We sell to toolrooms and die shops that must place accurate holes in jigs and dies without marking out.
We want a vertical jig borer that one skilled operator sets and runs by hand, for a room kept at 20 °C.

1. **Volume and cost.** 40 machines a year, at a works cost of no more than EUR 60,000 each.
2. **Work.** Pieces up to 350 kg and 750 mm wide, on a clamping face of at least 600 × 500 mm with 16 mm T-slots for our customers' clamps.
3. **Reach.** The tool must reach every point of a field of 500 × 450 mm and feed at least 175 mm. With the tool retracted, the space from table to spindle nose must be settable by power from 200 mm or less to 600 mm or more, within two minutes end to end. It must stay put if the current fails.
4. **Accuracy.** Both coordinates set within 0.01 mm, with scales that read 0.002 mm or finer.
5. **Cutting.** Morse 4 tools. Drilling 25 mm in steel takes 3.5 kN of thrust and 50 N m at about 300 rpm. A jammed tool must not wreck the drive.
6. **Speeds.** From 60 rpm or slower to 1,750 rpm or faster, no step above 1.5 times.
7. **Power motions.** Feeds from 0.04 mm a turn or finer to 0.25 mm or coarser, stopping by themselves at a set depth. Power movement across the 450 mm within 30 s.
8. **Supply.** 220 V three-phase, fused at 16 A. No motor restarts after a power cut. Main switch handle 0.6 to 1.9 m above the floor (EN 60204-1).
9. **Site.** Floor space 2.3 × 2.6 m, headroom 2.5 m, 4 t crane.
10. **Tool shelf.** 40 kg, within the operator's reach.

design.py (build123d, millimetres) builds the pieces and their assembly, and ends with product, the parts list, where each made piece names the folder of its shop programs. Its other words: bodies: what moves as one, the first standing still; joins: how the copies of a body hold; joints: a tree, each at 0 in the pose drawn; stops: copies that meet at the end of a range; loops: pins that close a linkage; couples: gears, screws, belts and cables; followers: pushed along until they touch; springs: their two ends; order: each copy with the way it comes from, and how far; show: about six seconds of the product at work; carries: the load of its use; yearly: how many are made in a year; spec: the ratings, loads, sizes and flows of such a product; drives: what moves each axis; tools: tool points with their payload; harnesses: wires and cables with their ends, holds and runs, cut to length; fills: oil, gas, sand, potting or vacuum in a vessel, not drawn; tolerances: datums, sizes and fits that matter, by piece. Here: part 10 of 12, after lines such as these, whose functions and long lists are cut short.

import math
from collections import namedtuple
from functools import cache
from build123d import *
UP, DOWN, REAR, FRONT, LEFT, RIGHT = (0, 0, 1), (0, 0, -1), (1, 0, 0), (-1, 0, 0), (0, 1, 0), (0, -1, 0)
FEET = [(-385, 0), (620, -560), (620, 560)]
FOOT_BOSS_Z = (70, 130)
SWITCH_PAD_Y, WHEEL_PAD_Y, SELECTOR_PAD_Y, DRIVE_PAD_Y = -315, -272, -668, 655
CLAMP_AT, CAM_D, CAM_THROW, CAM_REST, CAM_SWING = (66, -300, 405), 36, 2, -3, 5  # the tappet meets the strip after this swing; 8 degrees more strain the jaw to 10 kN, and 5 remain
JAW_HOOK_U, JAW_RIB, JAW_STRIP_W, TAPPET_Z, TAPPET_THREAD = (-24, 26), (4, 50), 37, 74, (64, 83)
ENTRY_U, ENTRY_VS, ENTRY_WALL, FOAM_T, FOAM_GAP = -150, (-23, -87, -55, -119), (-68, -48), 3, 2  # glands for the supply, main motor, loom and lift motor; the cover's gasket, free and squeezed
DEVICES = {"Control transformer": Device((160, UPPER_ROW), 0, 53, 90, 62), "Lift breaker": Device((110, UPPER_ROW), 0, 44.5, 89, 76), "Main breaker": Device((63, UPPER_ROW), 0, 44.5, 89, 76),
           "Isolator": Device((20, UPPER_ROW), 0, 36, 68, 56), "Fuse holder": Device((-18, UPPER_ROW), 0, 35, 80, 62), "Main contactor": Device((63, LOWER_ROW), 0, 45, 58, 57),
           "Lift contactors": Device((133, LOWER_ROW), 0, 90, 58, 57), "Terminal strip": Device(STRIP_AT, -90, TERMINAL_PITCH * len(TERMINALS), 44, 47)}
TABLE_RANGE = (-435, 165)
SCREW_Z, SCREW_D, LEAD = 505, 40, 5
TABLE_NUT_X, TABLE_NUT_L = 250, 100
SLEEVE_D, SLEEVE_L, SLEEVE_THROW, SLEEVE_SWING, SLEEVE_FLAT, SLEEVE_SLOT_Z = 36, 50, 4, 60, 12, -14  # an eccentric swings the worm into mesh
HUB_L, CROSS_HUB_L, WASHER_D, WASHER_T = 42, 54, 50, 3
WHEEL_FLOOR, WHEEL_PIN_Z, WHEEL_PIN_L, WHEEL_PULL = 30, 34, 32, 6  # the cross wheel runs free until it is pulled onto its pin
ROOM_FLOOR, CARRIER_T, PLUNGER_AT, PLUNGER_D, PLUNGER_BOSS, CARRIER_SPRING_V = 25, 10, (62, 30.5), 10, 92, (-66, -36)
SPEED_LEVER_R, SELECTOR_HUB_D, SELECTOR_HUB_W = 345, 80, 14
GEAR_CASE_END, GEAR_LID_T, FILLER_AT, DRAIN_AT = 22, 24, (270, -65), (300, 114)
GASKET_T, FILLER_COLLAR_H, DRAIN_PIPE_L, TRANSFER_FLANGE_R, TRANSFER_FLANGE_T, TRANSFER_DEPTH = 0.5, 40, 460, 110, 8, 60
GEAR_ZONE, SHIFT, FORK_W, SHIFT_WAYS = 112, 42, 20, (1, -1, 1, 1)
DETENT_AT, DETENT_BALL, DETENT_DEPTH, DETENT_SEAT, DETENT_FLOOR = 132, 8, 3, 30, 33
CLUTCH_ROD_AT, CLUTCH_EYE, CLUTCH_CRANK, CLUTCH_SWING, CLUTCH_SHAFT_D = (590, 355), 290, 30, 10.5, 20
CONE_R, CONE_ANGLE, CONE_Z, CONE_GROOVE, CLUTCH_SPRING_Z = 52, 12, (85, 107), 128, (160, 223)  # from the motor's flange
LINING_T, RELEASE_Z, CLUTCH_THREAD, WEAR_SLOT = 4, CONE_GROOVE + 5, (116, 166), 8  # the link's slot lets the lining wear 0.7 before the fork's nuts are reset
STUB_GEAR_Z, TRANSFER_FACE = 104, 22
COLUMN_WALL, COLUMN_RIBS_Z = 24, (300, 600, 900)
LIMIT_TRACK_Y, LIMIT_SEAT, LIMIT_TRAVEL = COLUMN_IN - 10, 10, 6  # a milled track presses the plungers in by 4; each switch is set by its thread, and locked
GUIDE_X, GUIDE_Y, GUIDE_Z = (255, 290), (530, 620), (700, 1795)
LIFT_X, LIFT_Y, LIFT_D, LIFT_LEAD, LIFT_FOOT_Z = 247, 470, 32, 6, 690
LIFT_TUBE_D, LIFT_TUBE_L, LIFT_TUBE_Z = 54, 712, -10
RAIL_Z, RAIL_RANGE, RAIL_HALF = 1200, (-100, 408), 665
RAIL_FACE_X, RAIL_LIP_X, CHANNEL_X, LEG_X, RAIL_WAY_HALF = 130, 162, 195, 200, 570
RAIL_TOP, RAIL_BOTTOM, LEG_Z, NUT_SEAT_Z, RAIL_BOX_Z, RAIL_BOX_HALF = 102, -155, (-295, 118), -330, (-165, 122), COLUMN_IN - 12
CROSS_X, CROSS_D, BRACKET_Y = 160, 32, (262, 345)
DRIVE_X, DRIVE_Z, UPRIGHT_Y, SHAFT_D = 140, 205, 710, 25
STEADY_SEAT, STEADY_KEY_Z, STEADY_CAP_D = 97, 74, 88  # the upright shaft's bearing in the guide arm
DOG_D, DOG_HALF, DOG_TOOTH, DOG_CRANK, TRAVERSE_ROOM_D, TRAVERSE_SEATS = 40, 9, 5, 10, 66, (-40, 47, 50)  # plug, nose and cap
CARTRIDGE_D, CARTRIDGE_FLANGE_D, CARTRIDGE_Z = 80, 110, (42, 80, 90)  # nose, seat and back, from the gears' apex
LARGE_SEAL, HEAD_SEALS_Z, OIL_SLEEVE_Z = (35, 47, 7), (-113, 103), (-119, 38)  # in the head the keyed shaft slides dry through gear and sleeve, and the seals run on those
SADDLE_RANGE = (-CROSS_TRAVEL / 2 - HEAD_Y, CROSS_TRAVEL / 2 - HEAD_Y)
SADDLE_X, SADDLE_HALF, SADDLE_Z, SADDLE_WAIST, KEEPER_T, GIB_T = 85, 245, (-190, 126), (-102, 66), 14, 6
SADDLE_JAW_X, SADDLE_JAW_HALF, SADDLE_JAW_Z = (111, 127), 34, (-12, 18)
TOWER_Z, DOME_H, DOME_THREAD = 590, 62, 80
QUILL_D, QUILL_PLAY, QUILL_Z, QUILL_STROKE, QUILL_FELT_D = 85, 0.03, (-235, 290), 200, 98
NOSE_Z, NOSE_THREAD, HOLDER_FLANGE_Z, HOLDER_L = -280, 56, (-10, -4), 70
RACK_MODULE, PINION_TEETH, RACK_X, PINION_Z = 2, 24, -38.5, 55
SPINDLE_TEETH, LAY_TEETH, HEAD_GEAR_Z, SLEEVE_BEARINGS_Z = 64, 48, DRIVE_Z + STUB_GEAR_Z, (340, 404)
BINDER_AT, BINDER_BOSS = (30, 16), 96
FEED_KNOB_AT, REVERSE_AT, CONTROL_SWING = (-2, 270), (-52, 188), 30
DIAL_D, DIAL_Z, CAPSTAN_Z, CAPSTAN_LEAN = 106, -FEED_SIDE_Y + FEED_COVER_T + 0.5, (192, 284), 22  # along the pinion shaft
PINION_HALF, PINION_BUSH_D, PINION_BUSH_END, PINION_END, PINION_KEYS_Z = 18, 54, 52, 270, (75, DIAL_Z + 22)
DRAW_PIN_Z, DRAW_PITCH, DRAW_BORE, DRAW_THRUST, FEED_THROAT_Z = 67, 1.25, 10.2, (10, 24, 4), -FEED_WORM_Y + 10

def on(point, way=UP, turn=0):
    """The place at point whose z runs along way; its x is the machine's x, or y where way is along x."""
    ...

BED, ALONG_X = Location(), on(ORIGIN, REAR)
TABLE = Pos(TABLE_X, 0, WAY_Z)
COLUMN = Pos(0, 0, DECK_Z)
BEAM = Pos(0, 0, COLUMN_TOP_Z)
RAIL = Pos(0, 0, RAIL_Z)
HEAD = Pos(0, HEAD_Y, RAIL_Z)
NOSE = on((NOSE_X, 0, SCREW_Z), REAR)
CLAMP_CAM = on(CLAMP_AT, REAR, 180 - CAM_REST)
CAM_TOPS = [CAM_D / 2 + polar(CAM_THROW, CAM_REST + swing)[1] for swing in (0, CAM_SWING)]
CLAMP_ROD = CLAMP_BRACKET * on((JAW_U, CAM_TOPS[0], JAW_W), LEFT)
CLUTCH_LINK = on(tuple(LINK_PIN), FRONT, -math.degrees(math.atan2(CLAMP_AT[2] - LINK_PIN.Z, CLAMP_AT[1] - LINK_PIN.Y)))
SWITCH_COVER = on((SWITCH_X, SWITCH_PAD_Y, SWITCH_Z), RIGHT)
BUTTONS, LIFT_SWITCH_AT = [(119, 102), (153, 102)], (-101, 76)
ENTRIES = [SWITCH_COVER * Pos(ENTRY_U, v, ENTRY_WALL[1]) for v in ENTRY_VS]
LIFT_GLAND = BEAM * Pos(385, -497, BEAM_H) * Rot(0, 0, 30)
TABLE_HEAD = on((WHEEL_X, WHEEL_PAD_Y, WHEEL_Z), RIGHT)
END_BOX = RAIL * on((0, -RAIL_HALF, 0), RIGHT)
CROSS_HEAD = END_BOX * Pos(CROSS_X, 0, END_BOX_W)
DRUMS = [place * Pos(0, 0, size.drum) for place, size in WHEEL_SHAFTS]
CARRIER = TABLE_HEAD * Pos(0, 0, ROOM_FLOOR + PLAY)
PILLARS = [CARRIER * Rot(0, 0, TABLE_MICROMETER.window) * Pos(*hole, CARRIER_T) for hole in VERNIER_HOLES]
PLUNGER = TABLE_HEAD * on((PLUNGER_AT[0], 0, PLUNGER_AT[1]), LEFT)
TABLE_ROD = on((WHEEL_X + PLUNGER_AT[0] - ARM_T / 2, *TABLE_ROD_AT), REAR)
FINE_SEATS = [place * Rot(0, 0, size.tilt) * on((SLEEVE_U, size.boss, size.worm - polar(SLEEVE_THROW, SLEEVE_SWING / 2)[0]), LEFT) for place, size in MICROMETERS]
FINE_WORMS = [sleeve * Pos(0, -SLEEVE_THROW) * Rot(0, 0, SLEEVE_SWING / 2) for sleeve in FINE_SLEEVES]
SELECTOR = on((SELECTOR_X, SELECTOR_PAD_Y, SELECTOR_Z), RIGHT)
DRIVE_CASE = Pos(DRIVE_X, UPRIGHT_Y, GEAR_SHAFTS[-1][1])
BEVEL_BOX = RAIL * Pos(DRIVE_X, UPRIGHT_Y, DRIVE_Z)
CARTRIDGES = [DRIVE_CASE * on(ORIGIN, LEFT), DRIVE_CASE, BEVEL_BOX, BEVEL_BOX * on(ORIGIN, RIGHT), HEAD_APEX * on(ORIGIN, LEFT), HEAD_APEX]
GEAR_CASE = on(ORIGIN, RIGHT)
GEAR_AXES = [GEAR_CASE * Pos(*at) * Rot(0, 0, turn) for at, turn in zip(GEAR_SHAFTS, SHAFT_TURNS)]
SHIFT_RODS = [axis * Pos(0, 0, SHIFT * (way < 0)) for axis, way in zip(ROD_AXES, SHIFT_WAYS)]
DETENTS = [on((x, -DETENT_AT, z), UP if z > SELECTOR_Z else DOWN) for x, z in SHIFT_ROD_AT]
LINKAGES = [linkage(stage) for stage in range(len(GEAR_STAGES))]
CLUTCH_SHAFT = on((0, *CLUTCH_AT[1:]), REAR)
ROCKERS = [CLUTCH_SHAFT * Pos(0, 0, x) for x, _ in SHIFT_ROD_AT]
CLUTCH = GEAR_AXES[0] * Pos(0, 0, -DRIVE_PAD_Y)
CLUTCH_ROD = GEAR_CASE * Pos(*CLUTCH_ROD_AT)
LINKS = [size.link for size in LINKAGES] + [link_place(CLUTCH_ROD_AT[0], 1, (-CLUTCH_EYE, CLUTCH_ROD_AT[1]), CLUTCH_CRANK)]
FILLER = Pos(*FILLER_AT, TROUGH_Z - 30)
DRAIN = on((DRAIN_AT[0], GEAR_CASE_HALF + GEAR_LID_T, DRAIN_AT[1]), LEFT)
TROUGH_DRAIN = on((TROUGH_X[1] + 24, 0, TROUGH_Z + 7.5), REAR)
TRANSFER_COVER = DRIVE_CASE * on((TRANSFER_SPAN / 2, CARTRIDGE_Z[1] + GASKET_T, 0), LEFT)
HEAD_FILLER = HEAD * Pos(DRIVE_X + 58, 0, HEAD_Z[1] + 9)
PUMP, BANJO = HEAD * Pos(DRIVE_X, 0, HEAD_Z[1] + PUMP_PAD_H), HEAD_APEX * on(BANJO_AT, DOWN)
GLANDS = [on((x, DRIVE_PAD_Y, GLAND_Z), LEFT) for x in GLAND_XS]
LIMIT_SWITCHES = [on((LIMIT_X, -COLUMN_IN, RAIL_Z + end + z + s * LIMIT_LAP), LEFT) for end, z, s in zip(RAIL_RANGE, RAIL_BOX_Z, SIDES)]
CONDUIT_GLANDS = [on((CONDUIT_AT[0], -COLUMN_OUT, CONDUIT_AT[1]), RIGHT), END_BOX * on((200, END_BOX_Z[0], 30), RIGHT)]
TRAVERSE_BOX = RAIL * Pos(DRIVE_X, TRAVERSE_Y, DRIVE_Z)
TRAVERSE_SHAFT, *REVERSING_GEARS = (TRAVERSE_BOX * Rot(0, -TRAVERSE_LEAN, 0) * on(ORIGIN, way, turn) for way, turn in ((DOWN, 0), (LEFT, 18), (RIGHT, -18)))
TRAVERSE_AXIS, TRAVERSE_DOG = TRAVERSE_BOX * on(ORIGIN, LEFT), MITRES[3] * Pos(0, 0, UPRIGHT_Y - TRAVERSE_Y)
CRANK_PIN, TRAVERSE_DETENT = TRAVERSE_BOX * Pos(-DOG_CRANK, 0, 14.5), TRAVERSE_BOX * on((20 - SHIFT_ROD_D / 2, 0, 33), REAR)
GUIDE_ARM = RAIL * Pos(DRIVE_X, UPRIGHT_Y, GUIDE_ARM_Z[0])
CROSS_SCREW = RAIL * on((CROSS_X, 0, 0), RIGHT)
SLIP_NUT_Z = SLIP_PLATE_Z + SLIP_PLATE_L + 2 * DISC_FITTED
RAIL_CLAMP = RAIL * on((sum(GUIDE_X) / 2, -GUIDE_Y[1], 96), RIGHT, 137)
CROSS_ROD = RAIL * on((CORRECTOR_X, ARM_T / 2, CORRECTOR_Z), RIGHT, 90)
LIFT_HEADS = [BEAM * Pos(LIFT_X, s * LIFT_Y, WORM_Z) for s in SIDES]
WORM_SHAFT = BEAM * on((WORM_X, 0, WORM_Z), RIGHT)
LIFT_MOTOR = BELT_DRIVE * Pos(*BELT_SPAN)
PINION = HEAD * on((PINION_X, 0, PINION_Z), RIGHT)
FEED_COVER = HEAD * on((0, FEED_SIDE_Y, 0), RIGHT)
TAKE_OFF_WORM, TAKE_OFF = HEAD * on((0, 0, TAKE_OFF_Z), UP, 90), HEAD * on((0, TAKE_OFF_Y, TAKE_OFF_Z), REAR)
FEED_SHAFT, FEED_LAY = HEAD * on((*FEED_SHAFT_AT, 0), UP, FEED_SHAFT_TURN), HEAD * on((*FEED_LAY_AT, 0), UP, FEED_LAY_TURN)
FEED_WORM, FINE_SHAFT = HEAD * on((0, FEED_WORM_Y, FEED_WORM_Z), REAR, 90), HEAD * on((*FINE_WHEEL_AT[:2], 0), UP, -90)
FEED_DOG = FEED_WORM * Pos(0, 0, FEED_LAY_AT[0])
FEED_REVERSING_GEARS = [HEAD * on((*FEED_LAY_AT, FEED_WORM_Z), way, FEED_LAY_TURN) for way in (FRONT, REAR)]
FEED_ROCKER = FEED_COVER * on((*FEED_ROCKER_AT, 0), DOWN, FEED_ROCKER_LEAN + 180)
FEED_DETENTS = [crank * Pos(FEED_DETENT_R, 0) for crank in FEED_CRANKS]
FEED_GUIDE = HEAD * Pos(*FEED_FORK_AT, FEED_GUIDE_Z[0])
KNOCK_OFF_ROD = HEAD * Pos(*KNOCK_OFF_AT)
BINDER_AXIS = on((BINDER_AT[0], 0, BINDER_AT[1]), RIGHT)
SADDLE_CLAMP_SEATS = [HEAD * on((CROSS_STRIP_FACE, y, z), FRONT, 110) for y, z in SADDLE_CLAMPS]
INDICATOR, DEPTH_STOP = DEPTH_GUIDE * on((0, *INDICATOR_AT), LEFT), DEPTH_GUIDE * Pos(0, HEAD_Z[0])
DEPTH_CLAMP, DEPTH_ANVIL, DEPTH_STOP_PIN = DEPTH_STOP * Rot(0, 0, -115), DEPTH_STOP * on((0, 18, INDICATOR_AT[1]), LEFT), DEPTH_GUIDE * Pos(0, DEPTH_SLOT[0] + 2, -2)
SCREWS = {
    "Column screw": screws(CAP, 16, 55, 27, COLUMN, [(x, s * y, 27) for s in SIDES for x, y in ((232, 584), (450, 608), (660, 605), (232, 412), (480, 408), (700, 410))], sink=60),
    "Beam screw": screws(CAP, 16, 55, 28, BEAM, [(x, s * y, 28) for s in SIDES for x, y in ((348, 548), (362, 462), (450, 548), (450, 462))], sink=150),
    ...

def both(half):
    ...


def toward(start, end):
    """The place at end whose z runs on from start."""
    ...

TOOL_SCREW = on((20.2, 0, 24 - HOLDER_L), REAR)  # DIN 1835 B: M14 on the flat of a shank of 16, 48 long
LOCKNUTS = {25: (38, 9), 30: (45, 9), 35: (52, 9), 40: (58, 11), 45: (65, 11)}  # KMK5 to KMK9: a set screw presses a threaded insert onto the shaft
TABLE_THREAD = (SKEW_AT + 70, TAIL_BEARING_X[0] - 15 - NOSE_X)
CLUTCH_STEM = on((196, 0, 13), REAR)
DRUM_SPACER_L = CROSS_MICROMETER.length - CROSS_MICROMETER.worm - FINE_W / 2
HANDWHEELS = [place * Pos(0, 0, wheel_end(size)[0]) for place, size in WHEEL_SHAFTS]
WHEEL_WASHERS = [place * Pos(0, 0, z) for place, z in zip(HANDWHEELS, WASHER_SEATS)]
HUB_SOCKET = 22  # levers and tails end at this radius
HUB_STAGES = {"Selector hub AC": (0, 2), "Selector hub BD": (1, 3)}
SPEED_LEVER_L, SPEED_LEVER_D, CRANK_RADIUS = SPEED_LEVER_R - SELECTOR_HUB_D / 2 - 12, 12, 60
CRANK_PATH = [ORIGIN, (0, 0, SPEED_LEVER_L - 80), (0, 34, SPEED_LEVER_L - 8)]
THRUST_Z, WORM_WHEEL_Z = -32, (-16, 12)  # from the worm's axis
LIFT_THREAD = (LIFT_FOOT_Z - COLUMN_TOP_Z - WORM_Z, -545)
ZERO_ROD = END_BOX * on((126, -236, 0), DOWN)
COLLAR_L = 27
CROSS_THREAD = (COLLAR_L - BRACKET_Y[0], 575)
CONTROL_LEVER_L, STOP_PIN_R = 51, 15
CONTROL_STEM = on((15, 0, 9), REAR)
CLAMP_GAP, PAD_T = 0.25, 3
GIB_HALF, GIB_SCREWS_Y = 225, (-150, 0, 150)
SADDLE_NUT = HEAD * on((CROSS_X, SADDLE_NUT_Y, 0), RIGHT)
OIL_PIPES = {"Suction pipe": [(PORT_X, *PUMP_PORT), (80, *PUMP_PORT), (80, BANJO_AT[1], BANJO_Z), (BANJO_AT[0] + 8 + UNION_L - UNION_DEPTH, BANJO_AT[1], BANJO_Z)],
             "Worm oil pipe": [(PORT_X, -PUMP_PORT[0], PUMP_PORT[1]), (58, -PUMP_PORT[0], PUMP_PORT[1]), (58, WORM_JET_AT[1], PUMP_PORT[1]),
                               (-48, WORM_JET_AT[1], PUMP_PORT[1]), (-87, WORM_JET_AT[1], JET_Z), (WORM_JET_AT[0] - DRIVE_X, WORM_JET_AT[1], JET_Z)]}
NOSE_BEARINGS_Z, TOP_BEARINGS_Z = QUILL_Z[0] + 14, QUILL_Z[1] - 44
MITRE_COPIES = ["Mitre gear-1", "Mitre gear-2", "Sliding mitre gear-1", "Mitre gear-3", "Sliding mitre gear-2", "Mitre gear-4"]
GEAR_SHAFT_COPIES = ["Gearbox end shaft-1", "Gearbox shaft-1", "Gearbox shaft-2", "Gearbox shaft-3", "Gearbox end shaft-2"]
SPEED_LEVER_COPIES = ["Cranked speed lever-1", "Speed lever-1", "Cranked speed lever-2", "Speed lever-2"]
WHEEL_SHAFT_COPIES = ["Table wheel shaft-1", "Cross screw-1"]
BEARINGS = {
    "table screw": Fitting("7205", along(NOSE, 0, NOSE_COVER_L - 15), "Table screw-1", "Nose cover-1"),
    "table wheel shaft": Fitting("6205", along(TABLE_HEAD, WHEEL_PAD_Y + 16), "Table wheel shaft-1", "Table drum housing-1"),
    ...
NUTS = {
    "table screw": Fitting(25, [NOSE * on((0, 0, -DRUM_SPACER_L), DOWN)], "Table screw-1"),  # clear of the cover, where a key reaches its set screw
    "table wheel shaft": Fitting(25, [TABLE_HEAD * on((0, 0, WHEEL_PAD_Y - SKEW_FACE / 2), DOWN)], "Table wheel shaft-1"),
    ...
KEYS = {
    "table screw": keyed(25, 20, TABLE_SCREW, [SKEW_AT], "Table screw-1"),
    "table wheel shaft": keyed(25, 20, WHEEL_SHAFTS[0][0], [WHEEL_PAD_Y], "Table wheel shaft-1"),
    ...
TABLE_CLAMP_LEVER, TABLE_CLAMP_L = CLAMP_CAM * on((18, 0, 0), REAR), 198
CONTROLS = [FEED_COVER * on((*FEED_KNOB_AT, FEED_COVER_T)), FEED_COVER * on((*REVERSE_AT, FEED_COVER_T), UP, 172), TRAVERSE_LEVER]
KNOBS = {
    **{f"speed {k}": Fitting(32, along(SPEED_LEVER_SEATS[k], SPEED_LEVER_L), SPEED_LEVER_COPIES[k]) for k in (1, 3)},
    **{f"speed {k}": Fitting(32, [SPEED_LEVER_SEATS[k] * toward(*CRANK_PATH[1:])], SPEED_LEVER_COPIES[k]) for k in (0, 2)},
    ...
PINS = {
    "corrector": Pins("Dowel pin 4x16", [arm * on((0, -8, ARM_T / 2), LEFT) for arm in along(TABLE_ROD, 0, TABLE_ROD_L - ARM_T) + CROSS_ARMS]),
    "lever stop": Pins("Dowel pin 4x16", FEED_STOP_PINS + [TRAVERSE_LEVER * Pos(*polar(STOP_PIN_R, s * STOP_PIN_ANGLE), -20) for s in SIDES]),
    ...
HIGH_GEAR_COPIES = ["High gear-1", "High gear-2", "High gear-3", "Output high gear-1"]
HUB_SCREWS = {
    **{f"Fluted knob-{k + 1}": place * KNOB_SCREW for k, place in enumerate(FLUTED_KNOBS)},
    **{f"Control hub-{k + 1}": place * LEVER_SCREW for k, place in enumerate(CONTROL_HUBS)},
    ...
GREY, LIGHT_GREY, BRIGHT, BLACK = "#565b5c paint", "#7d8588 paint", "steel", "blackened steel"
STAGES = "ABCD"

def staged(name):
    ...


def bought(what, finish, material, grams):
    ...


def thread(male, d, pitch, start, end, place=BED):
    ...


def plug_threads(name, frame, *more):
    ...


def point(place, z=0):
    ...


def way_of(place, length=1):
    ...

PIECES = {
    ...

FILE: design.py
    **{f"Bearing {number} {ring} ring": bought(f"{kind} ball bearing {number}", BRIGHT, "steel", grams)
       for number, kind, pair in (("6008", "sealed 2RS", (70, 120)), ("7205", "angular contact P4", (50, 80)), ("7007", "angular contact P4", (55, 95)), ("7008", "angular contact P4", (70, 120)), ("51206", "thrust", (45, 90)))
       for ring, grams in zip(("inner", "outer"), pair)},
    **{f"Locknut M{d}": bought(f"locknut KMK{d // 5} M{d}x1.5 with locking screw", BLACK, "steel", grams) for d, grams in zip(LOCKNUTS, (38, 55, 72, 105, 135))},
    **{f"Key {size}": bought(f"parallel key DIN6885 {size}", BRIGHT, "steel", grams) for size, grams in (("8x7x20", 8), ("8x7x40", 17), ("6x6x25", 7), ("4x4x20", 2.5))},
    **{f"Ball knob {d}": bought(f"ball knob DIN319 {d} M8", "black plastic", "bakelite", grams) for d, grams in ((32, 22), (20, 5))},
    **{s.kind: {"bought": f"{s.standard} M{s.d}x{s.length}", "finish": BLACK} for s in SCREWS.values()},
}
THREADS = {
    "Bed": [*(thread(False, 30, 2, *FOOT_BOSS_Z, Pos(*foot)) for foot in FEET), *(thread(False, 20, 1.5, -15, 0, place) for place in GLANDS), thread(False, 16, 1.5, -12, 0, TROUGH_DRAIN),
            *(thread(False, 20, 1.5, ENTRY_WALL[0] - ENTRY_WALL[1], 0, place) for place in ENTRIES)],
    "Gear case": [*(thread(False, 14, 1.5, DETENT_SEAT - 11, DETENT_SEAT, GEAR_CASE.inverse() * place) for place in DETENTS),
                  thread(False, 20, 1.5, -11, 0, GEAR_CASE.inverse() * FILLER)],
    "Gear case lid": [thread(False, 16, 1.5, -GEAR_LID_T, 0, GEAR_CASE.inverse() * DRAIN)],
    "Drain pipe": [thread(True, 16, 1.5, -14, -3), thread(False, 16, 1.5, DRAIN_PIPE_L - 13, DRAIN_PIPE_L)],
    **{name: [thread(True, 10, 1, -8, 0)] for name in ("Oil plug", "Banjo union")},
    "Drive case": plug_threads("Drive case", DRIVE_CASE),
    "Transfer cover": plug_threads("Transfer cover", TRANSFER_COVER),
    "Bevel box": plug_threads("Bevel box", BEVEL_BOX),
    "Tool holder": [thread(False, 14, 2, -14, 1, TOOL_SCREW)],
    "Tool screw": [thread(True, 14, 2, -14, 0)],
    "Saddle jaw": [thread(False, 12, 1.75, *SADDLE_JAW_X, ALONG_X)],
    "Detent housing": [thread(True, 14, 1.5, 18, DETENT_SEAT - 3)],
    "Filler plug": [thread(True, 20, 1.5, -11, -3)],
    "Drain plug": [thread(True, 16, 1.5, -10, 0)],
    "Gib nut": [thread(False, 8, 1.25, 0, 4)],
    "Cable gland": [thread(True, 20, 1.5, -10, 0)],
    "Clamp rod": [thread(True, 8, 1.25, *TAPPET_THREAD)],
    "Clamp tappet": [thread(False, 8, 1.25, 0, 12)],
    "Clutch cone": [thread(True, 40, 1.5, RELEASE_Z + 16, CLUTCH_SPRING_Z[0])],
    "Clutch rod": [thread(True, 16, 1.5, *CLUTCH_THREAD, Pos(0, 0, -DRIVE_PAD_Y))],
    "Adjusting nut": [thread(False, 16, 1.5, 0, 8)],
    "Top beam": [thread(False, 20, 1.5, -14, 0, BEAM.inverse() * LIFT_GLAND)],
    "Table wheel shaft": [thread(True, SHAFT_D, 1.5, -21, -10, Pos(0, 0, WHEEL_PAD_Y)), thread(True, 16, 2, 0, WASHER_T + 16, TABLE_HEAD.inverse() * WHEEL_WASHERS[0])],
    "Vernier carrier": [thread(False, 6, 1, -CARRIER_T, 0, CARRIER.inverse() * place) for place in PILLARS],
    "Vernier pillar": [thread(True, 6, 1, -9, -2)],
    "Clutch lever": [thread(False, 8, 1.25, -13, 0, CLUTCH_STEM)],
    "Clutch lever stem": [thread(True, 8, 1.25, -10, -2.5), thread(True, 8, 1.25, 20.5, 30)],
    "Levelling screw": [thread(True, 30, 2, 35, FOOT_BOSS_Z[1])],
    "Table screw": [thread(True, SCREW_D, LEAD, *TABLE_THREAD), thread(True, SHAFT_D, 1.5, -10, 0, Pos(0, 0, -DRUM_SPACER_L))],
    "Table nut": [thread(False, SCREW_D, LEAD, *both(TABLE_NUT_L / 2), ALONG_X)],
    "Cross screw": [thread(True, CROSS_D, LEAD, *CROSS_THREAD), thread(True, SHAFT_D, 1.5, -40, 0, Pos(0, 0, -BRACKET_Y[1] - COLLAR_L)),
                    thread(True, 30, 1.5, SLIP_NUT_Z - 3, SLIP_NUT_Z + 12), thread(True, 16, 2, WASHER_T - 1, WASHER_T + 16, CROSS_SCREW.inverse() * WHEEL_WASHERS[1])],
    "Saddle nut": [thread(False, CROSS_D, LEAD, -45, 45)],
    "Lift screw": [thread(True, LIFT_D, LIFT_LEAD, *LIFT_THREAD), thread(True, SHAFT_D, 1.5, 0, 10, Pos(0, 0, WORM_WHEEL_Z[1]))],
    "Mitre gear": [thread(True, 40, 1.5, CARTRIDGE_Z[2] + 1, STUB_GEAR_Z)],
    "Sliding mitre gear": [thread(True, 40, 1.5, CARTRIDGE_Z[2] + 1, HEAD_SEALS_Z[1] - 1)],
    "Spindle": [thread(True, 40, 1.5, 30, 42, Pos(0, 0, NOSE_BEARINGS_Z)), thread(True, 35, 1.5, 28, 38, Pos(0, 0, TOP_BEARINGS_Z)), thread(True, NOSE_THREAD, 2, NOSE_Z, NOSE_Z + 28)],
    "Nose nut": [thread(False, NOSE_THREAD, 2, -4, 32)],
    "Head cover": [thread(False, DOME_THREAD, 2, TOWER_Z - 16, TOWER_Z), *plug_threads("Head cover", HEAD, (HEAD_FILLER, 9))],
    "Dome": [thread(True, DOME_THREAD, 2, -13, -4)],
    "Spindle gear": [thread(True, 45, 1.5, 16, 28, Pos(0, 0, SLEEVE_BEARINGS_Z[1]))],
    "Lift nut": [thread(False, LIFT_D, LIFT_LEAD, 14, 90), thread(False, LIFT_TUBE_D, 1.5, -42, LIFT_TUBE_Z - 3)],
    "Lift screw tube": [thread(True, LIFT_TUBE_D, 1.5, 0, -36)],
    "Right column": [thread(False, d, 1.5, -COLUMN_WALL, -LIMIT_SEAT * (d == 16), COLUMN.inverse() * place) for d, place in zip((16, 16, 20), (*LIMIT_SWITCHES, CONDUIT_GLANDS[0]))],
    "Limit switch": [thread(True, 16, 1.5, -45, 0)],
    "Conduit gland": [thread(True, 20, 1.5, -10, 0)],
    "Traverse box": [thread(False, 14, 1.5, DETENT_SEAT - 18, DETENT_SEAT, TRAVERSE_BOX.inverse() * TRAVERSE_DETENT)],
    "Control hub": [thread(False, 8, 1.25, -9, 0, CONTROL_STEM)],
    "Control lever": [thread(True, 8, 1.25, -8.5, -2.5), thread(True, 8, 1.25, 2.5, 12, Pos(0, 0, CONTROL_LEVER_L))],
    **{name: [thread(True, 8, 1.25, 2.5, 12)] for name in ("Rail clamp lever", "Binder lever")},
    "Quill": [thread(False, 72, 1.5, QUILL_Z[0], NOSE_BEARINGS_Z - 3)],
    "Quill nose ring": [thread(True, 72, 1.5, 3, 11)],
    "Draw rod": [thread(True, 8, DRAW_PITCH, PINION_END - 7, PINION_END + 18)],
    "Capstan nut": [thread(False, 8, DRAW_PITCH, 0, 22, Pos(0, 0, PINION_END - CAPSTAN_Z[1]))],
    "Table clamp lever": [thread(True, 8, 1.25, 2.5, 12, Pos(0, 0, TABLE_CLAMP_L))],
    **{name: [thread(False, 10, 1.5, HUB_SOCKET - 2, SELECTOR_HUB_D / 2 - 2, on((0, 0, SELECTOR_HUB_W / 2), REAR))] for name in HUB_STAGES},
    "Speed lever": [thread(True, 10, 1.5, -16, -2.5), thread(True, 8, 1.25, 2.5, 12, Pos(0, 0, SPEED_LEVER_L))],
    "Cranked speed lever": [thread(True, 10, 1.5, -16, 0), thread(True, 8, 1.25, 0, 12, toward(*CRANK_PATH[1:]))],
    "Zero rod": [thread(True, 8, 1.25, -10, -2.5), thread(True, 8, 1.25, 86.5, 96)],
    "End box": [thread(False, 8, 1.25, -10, 0, END_BOX.inverse() * ZERO_ROD), thread(False, 20, 1.5, -12, 0, END_BOX.inverse() * CONDUIT_GLANDS[1])],
    "Cross rail": [thread(False, 16, 2, 0, RAIL_HALF - GUIDE_Y[1], RAIL.inverse() * RAIL_CLAMP)],
    "Rail clamp screw": [thread(True, 16, 2, 5, 48)],

    "Saddle": [thread(False, 8, 1.25, SADDLE_Z[0], RAIL_BOTTOM - GIB_T - 0.5, Pos((RAIL_FACE_X + RAIL_LIP_X) / 2, y)) for y in GIB_SCREWS_Y],
    **{name: [thread(True, 12, 1.75, 5, 69)] for name in ("Star clamp screw", "Saddle clamp screw")},
    "Head": [thread(False, 20, 2.5, 50, BINDER_BOSS, BINDER_AXIS), *plug_threads("Head", HEAD, (BANJO, 12))],
    "Feed cover": plug_threads("Feed cover", FEED_COVER),
    "Binder screw": [thread(True, 20, 2.5, 5, 50)],
    "Depth stop": [thread(False, 8, 1, -10, 0, DEPTH_STOP.inverse() * DEPTH_ANVIL)],
    "Depth anvil": [thread(True, 8, 1, -10, -2)],
    "Depth stop nut": [thread(False, 6, 1, 2.2, 7.8)],
    "Depth clamp screw": [thread(True, 6, 1, 2.3, 12)],
    "Shift link pivot": [thread(True, 6, 1, 0, -9)],
    **{name: [thread(True, 22, 1, 0, -12)] for name in ("Start button", "Stop button", "Lift switch")},
    "Device nut": [thread(False, 22, 1, -4, 0)],
    **{f"Locknut M{d}": [thread(False, d, 1.5, 0, width)] for d, (_, width) in LOCKNUTS.items()},
    **{f"Ball knob {d}": [thread(False, 8, 1.25, 0, 14)] for d in (32, 20)},
}


# ---------------------------------------------------------------- bodies and joins

def each(name, *numbers):
    return [f"{name}-{k}" for k in numbers]


def one(*names):
    return [f"{name}-1" for name in names]


def pins(key):
    return copies(PINS, key, "{}")


def pin_of(key, number=1):
    return pins(key)[number - 1]


def heads(*names):
    return [copy for name in names for copy in copies(SCREWS, name, "{}")]


def share(name, k, count):
    """The screws of a set that belong to the kth of count like pieces."""
    size = len(SCREWS[name].places) // count
    return heads(name)[k * size:(k + 1) * size]


def copies(table, key, label):
    """The copies in one entry of a table of standard parts."""
    kind = table[key].kind
    before = sum(len(table[name].places) for name in list(table)[:list(table).index(key)] if table[name].kind == kind)
    return each(label.format(kind), *range(before + 1, before + len(table[key].places) + 1))


INNER, OUTER, LOCKNUT, KEY, KNOB = "Bearing {} inner ring", "Bearing {} outer ring", "Locknut M{}", "Key {}", "Ball knob {}"
FORK_COPIES = list(zip(each("Short shift fork", 1, 2) + each("Long shift fork", 1, 2), each("Shift rod", 1, 2, 3, 4)))
HUB_COPIES = [f"{name}-{k}" for k in (1, 2) for name in HUB_STAGES]
CASE_SEALS, LID_SEALS = [*each("Rod seal", 1, 2, 3, 4), "Shaft seal-1"], [*each("Rod seal", 5, 6, 7, 8), *each("Shaft seal", 2, 3, 4)]
GEAR_SHAFT_BODIES = ["input shaft", "second shaft", "third shaft", "fourth shaft", "output shaft"]
FEED_CONTROLS = ["feed knob", "feed reverse"]
GUIDE_SCREWS = each("Hub set screw", *(len(HUB_SCREWS) + k for k in (1, 2, 3)))  # of the two fine-worm sleeves and the capstan nut
BODIES = {
    "frame": ["Bed-1"],
    "table": [*one("Table", "Table nut", "Table correction strip", "Linear scale", "Trip dog", "Rule index"), *share("Index screw", 0, 2), *each("Flat wiper", 1, 2), *each("Prism wiper", 1, 2),
              pin_of("trip"), "Table clamp strip-1", *each("Strip spacer", 1, 2), *each("Flat felt", 1, 2), *each("Prism felt", 1, 2), *each("Oiler", 1, 2, 3, 4, 5),
              *heads("Clamp strip screw", "Table nut screw", "Wiper screw", "Table strip screw", "Linear scale screw", "Trip dog screw")],
    "table screw": [*one("Table screw", "Skew gear", "Screw spacer"), "Long spacer-2", "Cross drum spacer-2"],
    "table handwheel": [*one("Table wheel shaft", "Drum hub", "Drum friction ring", "Fine worm wheel", "Long spacer", "Skew gear spacer", "Table handwheel", "Handwheel washer", "Handwheel nut"), "Skew gear-2"],
    "table drum": one("Micrometer drum"),
    "table fine knob": one("Table fine worm", "Fluted knob"),
    "table fine sleeve": one("Fine worm sleeve", "Sleeve handle"),
    "table corrector": [*one("Table corrector rod", "Corrector follower", "Corrector arm"), *pins("corrector")[:2]],
    "corrector plunger": one("Corrector plunger"),
    "table vernier": [*one("Vernier carrier", "Vernier"), *each("Vernier pillar", 1, 2), *share("Vernier screw", 0, 2)],
    "clamp rod": [*one("Clamp rod", "Clamp tappet"), "Gib nut-17"],
    "table clamp": one("Table clamp cam", "Table clamp lever"),
    "clutch lever": [*one("Clutch lever", "Clutch lever stem", "Clutch shaft", "Clutch crank"), *pins("clutch shaft"), *each("Set collar", 1, 2), *each("Shift link pivot", 9, 11)],
    "clutch draw link": ["Shift link-5"],
    "clutch rod": [*one("Clutch rod", "Clutch fork"), *each("Adjusting nut", 1, 2), "Shift link pivot-10"],
    "clutch cone": one("Clutch cone", "Clutch lining"),
    "clutch link": one("Clutch link"),
    "lift switch": one("Lift switch lever"),
    **{f"speed lever {stage}": [HUB_COPIES[k], f"Selector tail {stage}-1", SPEED_LEVER_COPIES[k]] for k, stage in enumerate(STAGES)},
    **{f"rocker {stage}": [f"Rocker {stage}-1", f"Rocker bush-{k + 1}", f"Shift link pivot-{2 * k + 1}"] for k, stage in enumerate(STAGES)},
    **{f"link {stage}": [f"Shift link-{k + 1}"] for k, stage in enumerate(STAGES)},
    **{f"detent {stage}": [f"Detent ball-{k + 1}"] for k, stage in enumerate(STAGES)},
    **{f"shifter {stage}": [*FORK_COPIES[k], pin_of("fork", k + 1), f"Shift link pivot-{2 * k + 2}"] for k, stage in enumerate(STAGES)},
    **{f"cluster {stage}": one(f"Cluster gear {stage}") for stage in STAGES},
    "main motor": one("Main motor shaft", "Clutch cup"),
    "input shaft": [*one("Input shaft", "Gearbox end shaft", "Shaft coupling", "Clutch spring"), "Selector washer-2"],
    **{GEAR_SHAFT_BODIES[k + 1]: [GEAR_SHAFT_COPIES[k + 1], HIGH_GEAR_COPIES[k], f"Low gear {stage}-1",
                                  *[*one("Output shaft", "Output transfer gear", "Shear pin", "Circlip"), "Shaft coupling-2"] * (stage == "D")] for k, stage in enumerate(STAGES)},
    "stub shaft": [*one("Mitre stub", "Mitre gear", "Transfer gear", "Cartridge spacer"), "Circlip-2"],
    "upright shaft": ["Upright shaft-1", "Mitre gear-2", "Feather key-1", "Cartridge spacer-2"],
    "lift motor": one("Lift motor shaft", "Motor pulley"),
    "worm shaft": [*one("Worm shaft", "Worm shaft pulley"), *each("Lift worm", 1, 2), *pins("worm"), *each("Worm spacer", 1, 2), *each("Small circlip", 3, 4, 5, 6)],
    "lower limit": ["Limit switch plunger-1"],
    "upper limit": ["Limit switch plunger-2"],
    "left lift screw": one("Lift screw", "Lift worm wheel"),
    "right lift screw": ["Lift screw-2", "Lift worm wheel-2"],
    "rail": [*one("Cross rail", "Bevel box", "Cross shaft nose", "Guide arm", "Upright shaft tube", "End box", "Zero rod", "Cross drum housing", "Screw bracket", "Cross rule",
                  "Corrector bracket", "Traverse box", "Traverse cap"), "Upright shaft cap-2", "Drum cover-2", GUIDE_SCREWS[1], *each("Rail keeper", 1, 2),
             *each("Lift nut", 1, 2), *each("Lift screw tube", 1, 2), *each("Cartridge", 3, 4), *pins("lever stop")[4:], *share("Cartridge cap screw", 1, 4), *share("Cartridge cap screw", 2, 4),
             *one("Traverse nose", "Traverse plug", "Traverse bush", "Drum lamp"), *each("Oiler", 6, 7, 8, 9, 14, 22), "Conduit gland-2", "Detent housing-5", "Detent spring-5", "Carrier spring-2",
             *each("Keeper gib", 3, 4), *each("Gib screw", *range(9, 17)), *each("Gib nut", *range(9, 17)), *each("Strip spacer", 3, 4), *each("Oil plug", 5, 6),
             *one("Standpipe", "Steady cap", "Traverse seal"), *each("Needle bearing", 1, 2), *each("Traverse thrust bearing", 1, 2), *each("Oiler", 20, 21), *each("Wick", 9, 10), *heads("Steady cap screw"),
             "Cross clamp strip-1", "Direction plate-2", *share("Direction plate screw", 1, 2), *share("Drum cover screw", 1, 2),
             *heads("Rail keeper screw", "Lift nut screw", "Bevel box screw", "Guide arm screw", "End box screw", "Cross housing screw", "Traverse box screw", "Traverse cap screw",
                    "Screw bracket screw", "Cross rule screw", "Cross strip screw", "Corrector bracket screw", "Traverse nose screw", "Rail wick screw"), *pins("saddle stop")],
    "rail clamp": one("Rail clamp screw", "Rail clamp lever", "Rail clamp pad"),
    "upright mitre": ["Sliding mitre gear-1", "Feather key-2", "Cartridge spacer-3"],
    "steady": ["Steady sleeve-1", "Feather key-5"],
    "cross shaft": ["Cross shaft-1", "Mitre gear-3", "Feather key-3", "Cartridge spacer-4", "Small circlip-1"],
    "cross screw": [*one("Cross screw", "Cross drum spacer", "Slip collar", "Traverse wheel", "Slip plate", "Handwheel spring"), pin_of("handwheel"), *each("Thrust collar", 1, 2), *each("Disc spring", 1, 2),
                    "Drum hub-2", "Drum friction ring-2", "Fine worm wheel-2", "Handwheel washer-2", "Handwheel nut-2"],
    "cross handwheel": one("Cross handwheel"),
    "cross drum": ["Micrometer drum-2"],
    "cross fine knob": ["Cross fine worm-1", "Fluted knob-2"],
    "cross fine sleeve": ["Fine worm sleeve-2", "Sleeve handle-2"],
    "corrector rod": [*one("Corrector rod", "Cross follower"), "Corrector arm-2", *pins("corrector")[2:]],
    "cross vernier": [*one("Vernier disc", "Vernier lever"), pin_of("spring peg"), "Vernier-2", *share("Vernier screw", 1, 2), *heads("Vernier lever screw")],
    "traverse lever": ["Traverse spindle-1", pin_of("crank"), "Control hub-2", "Control lever-2"],
    "traverse detent": ["Detent ball-5"],
    "traverse dog": one("Traverse dog"),
    "traverse shaft": [*one("Traverse shaft", "Traverse mitre"), pin_of("mitre")],
    "inner reversing gear": ["Reversing gear-1", "Reversing gear bush-1"],
    "outer reversing gear": ["Reversing gear-2", "Reversing gear bush-2"],
    "saddle": [*one("Saddle", "Gib", "Saddle nut", "Head", "Head cover", "Dome", "Dome handle", "Feed cover", "Spring cap", "Feed worm cap", "Feed chart", "Quill key", "Cross shaft cap",
                    "Depth guide", "Binder plug", "Quill felt", "Felt retainer", "Pinion bush", "Feed worm bush", "Feed rocker stud", "Feed guide rod", "Balance spring"), pin_of("spring anchor"),
               *each("Saddle keeper", 1, 2), *each("Gib screw", *range(1, 9), *range(17, 23)), *pins("head"), *each("Feed bush", *range(1, 11)),
               *each("Oiler", 10, 11, 12, 13), "Cross correction strip-1", *heads("Saddle strip screw"),
               *each("Cartridge", 5, 6), *pins("lever stop")[:4], *share("Cartridge screw", 1, 2), *share("Cartridge cap screw", 3, 4), "Rule index-2", *share("Index screw", 1, 2),
               *heads("Saddle keeper screw", "Saddle nut screw", "Head screw", "Head cover screw", "Feed cover screw", "Spring cap screw", "Feed worm cap screw",
                      "Feed chart screw", "Depth guide screw", "Quill key screw", "Wick screw", "Lower wick screw", "Saddle jaw screw"),
               *each("Saddle jaw", 1, 2), *each("Keeper gib", 1, 2), *each("Gib nut", *range(1, 9)), *pins("head cover"), *each("Oil plug", *range(7, 13)), *each("Large seal", 1, 2),
               *one("Oil pump", "Banjo union", "Oil tray", *OIL_PIPES), *heads("Oil pump screw"),
               *each("Oiler", *range(15, 20)), *each("Wick", *range(1, 9)), *pins("well")],
    "star clamp": one("Star clamp screw", "Star knob"),
    "saddle clamp": one("Saddle clamp screw", "Saddle clamp lever"),
    "head mitre": ["Sliding mitre gear-2", "Oil sleeve-1", "Feather key-4", "Cartridge spacer-5"],
    "layshaft": ["Mitre gear-4", "Mitre stub-2", "Layshaft gear-1", "Circlip-3", "Cartridge spacer-6", "Oil pump shaft-1"],
    "spindle gear": one("Spindle gear", "Take-off worm"),
    "quill": [*one("Quill", "Quill nose ring", "Depth arm", "Depth bar", "Depth slide", "Dial indicator"), pin_of("knock-off"), *heads("Depth arm screw", "Depth bar screw", "Depth slide screw")],
    "spindle": one("Spindle", "Tool holder", "Tool screw", "Nose nut"),
    "take-off": one("Take-off shaft", "Take-off wheel", "Take-off gear"),
    "feed shaft": ["Feed shaft-1", *each("Fine feed collar", 2, 3), "Take-off gear-2"],
    "feed shifter": one("Feed fork"),
    "feed cluster": one("Feed cluster gear"),
    "feed layshaft": [*one("Feed layshaft", "Feed gear block", "Feed mitre"), *each("Feed pin", 1, 2)],
    "front reversing gear": ["Reversing gear-3", "Reversing gear bush-3"],
    "rear reversing gear": ["Reversing gear-4", "Reversing gear bush-4"],
    "feed dog": ["Traverse dog-2"],
    "feed worm": [*one("Feed worm", "Fine feed gear"), pin_of("feed worm"), "Small circlip-2"],
    "feed wheel": one("Feed worm wheel"),
    "feed cone": one("Feed cone", "Draw rod", "Draw pin"),
    "capstan": [*one("Pinion shaft", "Depth dial", "Capstan hub", "Draw thrust bearing"), *each("Capstan arm", 1, 2), *each("Capstan ball", 1, 2), "Circlip-4", GUIDE_SCREWS[2]],
    "capstan nut": one("Capstan nut"),
    "fine feed": [*one("Fine feed handwheel", "Fine feed shaft", "Fine feed collar", "Fine feed pinion"), *each("Feed pin", 3, 4)],
    "feed knob": [*one("Control spindle", "Feed detent spring"), "Fluted knob-3", pin_of("crank", 3)],
    "feed reverse": ["Control spindle-2", "Control hub-1", "Control lever-1", pin_of("crank", 2), "Feed detent spring-2", *one("Knock-off shaft", "Knock-off lever"), pin_of("crank", 4)],
    "knock-off rod": [*one("Knock-off rod", "Knock-off block", "Knock-off dog"), pin_of("finger"), pin_of("knock-off", 2)],
    **{f"{name} detent": [f"Feed detent ball-{k + 1}"] for k, name in enumerate(FEED_CONTROLS)},
    "feed rocker": one("Feed rocker", "Dog finger"),
    "depth stop": [*one("Depth stop", "Depth stop nut"), pin_of("depth stop")],
    "depth clamp": one("Depth clamp screw", "Depth clamp lever"),
    "depth anvil": one("Depth anvil"),
    "quill binder": one("Binder screw", "Binder lever"),
}
SEATED = [(copy, holder) for key, fitting in BEARINGS.items() for label, holder in ((INNER, fitting.shaft), (OUTER, fitting.housing)) for copy in copies(BEARINGS, key, label)]
SEATED += [(copy, fitting.shaft) for key, fitting in KEYS.items() for copy in copies(KEYS, key, KEY)]
SCREWED_ON = [(copy, fitting.shaft) for table, label in ((NUTS, LOCKNUT), (KNOBS, KNOB)) for key, fitting in table.items() for copy in copies(table, key, label)]
SET_SCREWS = {hub: f"Hub set screw-{k + 1}" for k, hub in enumerate(HUB_SCREWS)}
SCREWED_ON += [(copy, hub) for hub, copy in SET_SCREWS.items()]
LIFT_KEYS = [copy for k in (0, 1) for copy in copies(KEYS, f"lift {k}", KEY)]
PRESSED = [(copy, holder) for copy, holder in SEATED if copy not in LIFT_KEYS] + [
    *((copy, "Saddle-1") for copy in each("Oiler", *range(15, 20)) + each("Wick", *range(1, 9)) + pins("well")), *((copy, "Cross rail-1") for copy in each("Oiler", 20, 21) + each("Wick", 9, 10)),
    *zip(pins("rail stop"), each("Left column", 1, 1) + each("Right column", 1, 1)), *((pin, "Cross rail-1") for pin in pins("saddle stop")),
    *((copy, "Traverse bush-1") for copy in each("Needle bearing", 1, 2)), *zip(each("Large seal", 1, 2, 3), one("Head", "Cross shaft cap", "Output spigot")), ("Oil sleeve-1", "Sliding mitre gear-2"),
    ("Tail bush-1", "Bed-1"), ("Nose cap-1", "Nose cover-1"), ("Selector stud-1", "Bed-1"), ("Clamp pin-1", "Clamp bracket-1"), ("Table clamp lever-1", "Table clamp cam-1"), (pin_of("lever rest"), "Clamp bracket-1"),
    ("Skew gear-1", "Table screw-1"), ("Skew gear-2", "Table wheel shaft-1"),
    *((f"{name}-{k + 1}", shaft) for k, shaft in enumerate(WHEEL_SHAFT_COPIES) for name in ("Drum hub", "Fine worm wheel")),
    *(pair for k, side in enumerate(("Table", "Cross")) for pair in ((f"Sleeve handle-{k + 1}", f"Fine worm sleeve-{k + 1}"), (f"Fluted knob-{k + 1}", f"{side} fine worm-1"))),
    ("Clutch cup-1", "Main motor shaft-1"), *((f"Shaft coupling-{k}", shaft) for k, name in ((1, "Input"), (2, "Output")) for shaft in (f"{name} shaft-1", f"Gearbox end shaft-{k}")),
    one("Output spigot", "Drive case"), one("Traverse seal", "Traverse nose"), one("Standpipe", "Bevel box"), [pin_of("handwheel"), "Cross screw-1"],
    *((pin, "Gear case-1") for pin in pins("lid")), *((pin, "Bed-1") for pin in pins("gear case")), *((pin, "Head-1") for pin in pins("head cover") + pins("spring anchor")),
    *((f"Reversing gear bush-{k}", f"Reversing gear-{k}") for k in (1, 2, 3, 4)), ("Oiler-14", "Traverse cap-1"), ("Oiler-22", "Traverse box-1"), ("Feather key-5", "Steady sleeve-1"),
    (pin_of("crank", 4), "Knock-off lever-1"), [pin_of("knock-off"), "Depth bar-1"], [pin_of("finger"), "Knock-off block-1"], [pin_of("finger"), "Knock-off rod-1"], [pin_of("knock-off", 2), "Knock-off rod-1"],
    *((pin_of("fork", k + 1), copy) for k, pair in enumerate(FORK_COPIES) for copy in pair), *((f"Oiler-{k}", "Table-1") for k in range(1, 6)),
    *(pair for k, stage in enumerate(STAGES) for pair in ((f"Selector tail {stage}-1", HUB_COPIES[k]), (f"Rocker bush-{k + 1}", f"Rocker {stage}-1"))),
    *((pin_of("clutch shaft", k), copy) for k, hub in ((1, "Clutch lever"), (2, "Clutch crank")) for copy in one(hub, "Clutch shaft")),
    *((pin_of("corrector", k), copy) for k, hub in ((1, "Corrector arm"), (2, "Corrector follower")) for copy in one(hub, "Table corrector rod")),
    *((f"Corrector eye-{k}", "Bed-1") for k in (1, 2)), one("Carrier bush", "Table drum housing"), [pin_of("trip"), "Trip dog-1"], *((pin, "Clamp bracket-1") for pin in pins("jaw")), one("Dipstick", "Filler plug"),
    one("Earth stud", "Switch panel"),
    *((pin_of("column", k), "Bed-1") for k in (1, 2, 3, 4)), *((copy, "Gear case-1") for copy in CASE_SEALS), *((copy, "Gear case lid-1") for copy in LID_SEALS),
    one("Shear pin", "Output shaft"), one("Shear pin", "Output transfer gear"), ("Transfer gear-1", "Mitre stub-1"), ("Mitre gear-1", "Mitre stub-1"), ("Mitre gear-2", "Upright shaft-1"), ("Mitre gear-3", "Cross shaft-1"),
    ("Mitre gear-4", "Mitre stub-2"), ("Layshaft gear-1", "Mitre stub-2"), ("Motor pulley-1", "Lift motor shaft-1"), ("Worm shaft pulley-1", "Worm shaft-1"),
    *(pair for k in (1, 2) for pair in ((f"Lift worm wheel-{k}", f"Lift screw-{k}"), (pin_of("worm", k), "Worm shaft-1"), (pin_of("worm", k), f"Lift worm-{k}"),
                                        (f"Thrust collar-{k}", "Cross screw-1"), (f"Capstan arm-{k}", "Capstan hub-1"), (pin_of("beam", k), "Left column-1"), (pin_of("beam", k + 2), "Right column-1"))),
    ("Control hub-1", "Control spindle-2"), ("Control hub-2", "Traverse spindle-1"), [pin_of("crank"), "Traverse spindle-1"], one("Traverse plug", "Traverse box"), one("Traverse bush", "Traverse box"),
    *((pin_of("mitre"), copy) for copy in one("Traverse mitre", "Traverse shaft")), one("Slip collar", "Cross screw"), [pin_of("spring peg"), "Vernier disc-1"], one("Drum lamp", "End box"),
    *((pin_of("corrector", k), copy) for k, hub in ((3, "Cross follower-1"), (4, "Corrector arm-2")) for copy in (hub, "Corrector rod-1")), one("Rail clamp pad", "Rail clamp screw"),
    *zip(each("Oiler", *range(6, 12)), one("Cross rail", "Cross rail", "Screw bracket", "Traverse box", "Saddle", "Saddle")),
    ("Fluted knob-3", "Control spindle-1"), ("Star knob-1", "Star clamp screw-1"), *(one(f"{name} lever", f"{name} screw") for name in ("Rail clamp", "Saddle clamp", "Depth clamp", "Binder")),
    *((f"Feather key-{k}", MITRE_COPIES[k]) for k in (1, 2, 3, 4)), *zip(pins("lever stop"), one("Feed cover") * 4 + one("Traverse cap") * 2),
    one("Dome handle", "Dome"), one("Tool holder", "Spindle"), *zip(each("Feed bush", *range(1, 11)), one("Head") * 7 + one("Head cover") * 3), *zip(each("Oiler", 12, 13), one("Head", "Head cover")),
    *(one(name, "Head") for name in ("Felt retainer", "Pinion bush", "Feed worm bush", "Feed guide rod")),
    *(pair for k in (1, 2) for pair in ((pin_of("head", k), "Saddle-1"), (f"Capstan ball-{k}", f"Capstan arm-{k}"))),
    *((pin, copy) for pin, *pair in (("Feed pin-1", "Feed mitre", "Feed layshaft"), ("Feed pin-2", "Feed gear block", "Feed layshaft"), ("Feed pin-3", "Fine feed collar", "Fine feed shaft"),
                                     ("Feed pin-4", "Fine feed pinion", "Fine feed shaft"), (pin_of("feed worm"), "Fine feed gear", "Feed worm"), ("Draw pin-1", "Feed cone", "Draw rod")) for copy in one(*pair)),
    (pin_of("crank", 3), "Control spindle-1"), (pin_of("crank", 2), "Control spindle-2"), one("Dog finger", "Feed rocker"), one("Feed rocker stud", "Feed cover"), [pin_of("depth stop"), "Depth stop-1"]]
WELDED = [one("Post elbow", "Post flange"), one("Post", "Post elbow"), one("Post stay", "Post"), one("Post stay", "Post flange"), one("Shelf", "Post"), one("Shelf plate", "Shelf")]
GLUED = list(zip(GUIDE_SCREWS, one("Table drum housing", "Cross drum housing", "Capstan hub")))  # thread lock, as their tips only guide
GLUED += [(SET_SCREWS[hub], hub) for hub in HIGH_GEAR_COPIES + one(*staged("Low gear"))]  # thread lock, as they are shut in the gearbox
GLUED += [one("Isolator seal", "Switch cover"), one("Switch cover gasket", "Switch cover"), one("Clutch lining", "Clutch cone"), one("Oil tray", "Head")]
CRIMPED = [*(one(name, "Oil pump") for name in OIL_PIPES), one("Suction pipe", "Banjo union")]  # by the unions' olives
SNAPPED = list(zip(one(*DEVICES), each("DIN rail", 1, 1, 1, 2, 2, 3, 3, 4)))


# ---------------------------------------------------------------- joints

def joint(name, kind, base, place, axis=None, **more):
    """Each joint has the name of the body that it moves; its axis is the z of place unless one is given."""
    return {"name": name, "type": kind, "on": base, "moves": name, "at": point(place), "axis": axis or way_of(place), **more}


def clamp_joint(name, base, seat, pitch):
    return joint(name, "screw", base, seat, way_of(seat, -1), pitch=pitch, range=[0, 360 * CLAMP_GAP / pitch])


def couple(follows, drive, ratio, *between):
    return {"follows": follows, "drive": drive, "ratio": ratio, "between": between}


def stops(name, ends, moving, fixed):
    return [{"joint": name, "at": end, "between": [a, b]} for end, a, b in zip(ends, moving, fixed)]


SHIFT_RANGES = [sorted((0, way * SHIFT)) for way in SHIFT_WAYS]
JOINTS = [
    joint("table", "slide", "frame", TABLE, REAR, range=TABLE_RANGE, holds_by=one("Clamp tappet", "Table clamp strip")),
    joint("table screw", "hinge", "frame", NOSE),
    joint("table handwheel", "hinge", "frame", TABLE_HEAD),
    joint("table fine sleeve", "hinge", "frame", FINE_SEATS[0], range=[-SLEEVE_SWING, 0]),
    joint("table fine knob", "hinge", "table fine sleeve", FINE_WORMS[0]),
    joint("table corrector", "hinge", "frame", TABLE_ROD, range=both(0.8)),
    joint("corrector plunger", "slide", "frame", PLUNGER, range=both(0.5)),
    joint("table vernier", "hinge", "frame", CARRIER, range=both(0.5)),
    joint("table clamp", "hinge", "frame", CLAMP_CAM, range=[-CAM_SWING, 0], holds_by=one("Table clamp cam", "Clamp rod")),
    joint("clamp rod", "slide", "frame", CLAMP_ROD, range=[0, CAM_TOPS[1] - CAM_TOPS[0]]),
    joint("clutch lever", "hinge", "frame", CLUTCH_SHAFT, range=[0, CLUTCH_SWING], holds_by=one("Clutch link", "Clamp pin")),
    joint("clutch draw link", "hinge", "clutch lever", LINKS[4]),
    joint("clutch rod", "slide", "frame", CLUTCH_ROD),
    joint("clutch cone", "hinge", "clutch rod", CLUTCH, LEFT),
    joint("main motor", "hinge", "frame", CLUTCH, LEFT),
    joint("clutch link", "hinge", "clutch lever", CLUTCH_LINK, range=[0, CLUTCH_SWING + 2]),
    joint("lift switch", "hinge", "frame", SWITCH_COVER * Pos(*LIFT_SWITCH_AT), range=[-29, 29], holds_by=one("Lift switch", "Lift switch lever")),
    *(joint(f"speed lever {stage}", "hinge", "frame", SELECTOR, LEFT, range=sorted((0, size.swing)), holds_by=[f"Detent ball-{k + 1}", f"Shift rod-{k + 1}"])
      for k, (stage, size) in enumerate(zip(STAGES, LINKAGES))),
    *(joint(f"rocker {stage}", "hinge", "frame", place) for stage, place in zip(STAGES, ROCKERS)),
    *(joint(f"link {stage}", "hinge", f"rocker {stage}", place) for stage, place in zip(STAGES, LINKS)),
    *(joint(f"detent {stage}", "slide", "frame", place, range=[0, 1.5]) for stage, place in zip(STAGES, DETENTS)),
    *(joint(name, "hinge", "frame", axis, LEFT) for name, axis in zip(GEAR_SHAFT_BODIES, GEAR_AXES)),
    *(joint(f"shifter {stage}", "slide", "frame", rod, range=ends) for stage, rod, ends in zip(STAGES, SHIFT_RODS, SHIFT_RANGES)),
    *(joint(f"cluster {stage}", "hinge", f"shifter {stage}", axis, LEFT) for stage, axis in zip(STAGES, GEAR_AXES)),
    joint("stub shaft", "hinge", "frame", CARTRIDGES[0]),
    joint("upright shaft", "hinge", "frame", CARTRIDGES[1]),
    joint("rail", "slide", "frame", RAIL * Pos(LIFT_X, 0, 0), range=RAIL_RANGE),
    joint("left lift screw", "hinge", "frame", LIFT_HEADS[0]),
    joint("right lift screw", "hinge", "frame", LIFT_HEADS[1]),
    joint("worm shaft", "hinge", "frame", WORM_SHAFT),
    joint("lift motor", "hinge", "frame", LIFT_MOTOR),
    clamp_joint("rail clamp", "rail", RAIL_CLAMP, 2),
    joint("upright mitre", "hinge", "rail", CARTRIDGES[2]),
    joint("steady", "hinge", "rail", GUIDE_ARM * Pos(0, 0, STEADY_SEAT)),
    joint("cross shaft", "hinge", "rail", CARTRIDGES[3], LEFT),
    joint("saddle", "slide", "rail", SADDLE_NUT, LEFT, range=SADDLE_RANGE, holds_by=one("Star clamp screw", "Cross clamp strip")),
    joint("cross screw", "hinge", "rail", CROSS_SCREW, LEFT),
    joint("cross handwheel", "turn-slide", "cross screw", HANDWHEELS[1], range=[0, WHEEL_PULL]),
    *(joint(f"{side} drum", "hinge", shaft, DRUMS[k], holds_by=[f"Drum friction ring-{k + 1}", f"Micrometer drum-{k + 1}"]) for k, side, shaft in ((0, "table", "table handwheel"), (1, "cross", "cross screw"))),
    joint("cross fine sleeve", "hinge", "rail", FINE_SEATS[1], range=[-SLEEVE_SWING, 0]),
    joint("cross fine knob", "hinge", "cross fine sleeve", FINE_WORMS[1]),
    joint("corrector rod", "hinge", "rail", CROSS_ROD, range=both(1)),
    joint("cross vernier", "hinge", "rail", CROSS_HEAD, range=both(0.5)),
    *(joint(name, "slide", "frame", place, range=[-LIMIT_TRAVEL, 0]) for name, place in zip(("lower limit", "upper limit"), LIMIT_SWITCHES)),
    joint("traverse lever", "hinge", "rail", CONTROLS[2], range=both(CONTROL_SWING), holds_by=["Detent ball-5", "Traverse spindle-1"]),
    joint("traverse detent", "slide", "rail", TRAVERSE_DETENT, range=[0, 1.5]),
    joint("traverse dog", "slide", "cross shaft", TRAVERSE_DOG, range=both(DOG_TOOTH + 1)),
    joint("traverse shaft", "hinge", "rail", TRAVERSE_SHAFT),
    *(joint(f"{side} reversing gear", "hinge", "rail", place) for side, place in zip(("inner", "outer"), REVERSING_GEARS)),
    clamp_joint("star clamp", "saddle", SADDLE_CLAMP_SEATS[0], 1.75),
    clamp_joint("saddle clamp", "saddle", SADDLE_CLAMP_SEATS[1], 1.75),
    joint("head mitre", "hinge", "saddle", CARTRIDGES[4]),
    joint("layshaft", "hinge", "saddle", CARTRIDGES[5]),
    joint("spindle gear", "hinge", "saddle", HEAD, DOWN),
    joint("quill", "slide", "saddle", HEAD, range=[-QUILL_STROKE, 0], holds_by=one("Binder plug", "Quill")),
    joint("spindle", "hinge", "quill", HEAD, DOWN),
    joint("capstan", "hinge", "saddle", PINION),
    joint("capstan nut", "hinge", "capstan", PINION, range=[0, 360]),
    joint("feed cone", "slide", "capstan", PINION, range=[-DRAW_PITCH, 0]),
    joint("feed wheel", "hinge", "saddle", PINION),
    joint("feed worm", "hinge", "saddle", FEED_WORM),
    joint("fine feed", "hinge", "saddle", FINE_SHAFT),
    joint("take-off", "hinge", "saddle", TAKE_OFF),
    joint("feed shaft", "hinge", "saddle", FEED_SHAFT),
    joint("feed shifter", "slide", "saddle", FEED_GUIDE),
    joint("feed cluster", "hinge", "feed shifter", FEED_SHAFT),
    joint("feed layshaft", "hinge", "saddle", FEED_LAY),
    *(joint(f"{side} reversing gear", "hinge", "saddle", place) for side, place in zip(("front", "rear"), FEED_REVERSING_GEARS)),
    joint("feed dog", "slide", "feed worm", FEED_DOG, range=both(DOG_TOOTH + 1)),
    *(joint(name, "hinge", "saddle", CONTROLS[k], range=both(CONTROL_SWING), holds_by=[f"Feed detent ball-{k + 1}", "Feed cover-1"], **more)
      for k, (name, more) in enumerate(zip(FEED_CONTROLS, ({}, {"after": {"quill": -20}})))),  # the knock-off bars up feed at the stroke's top
    joint("knock-off rod", "slide", "saddle", KNOCK_OFF_ROD * Pos(0, 0, PINION_Z)),
    *(joint(f"{name} detent", "slide", name, place, range=[0, 1.5]) for name, place in zip(FEED_CONTROLS, FEED_DETENTS)),
    joint("feed rocker", "hinge", "saddle", FEED_ROCKER),
    joint("depth stop", "slide", "saddle", DEPTH_STOP, UP, range=[0, QUILL_STROKE], after={"depth clamp": 60}, holds_by=one("Depth stop nut", "Depth guide")),
    joint("depth clamp", "screw", "depth stop", DEPTH_CLAMP, pitch=1, range=[0, 60]),
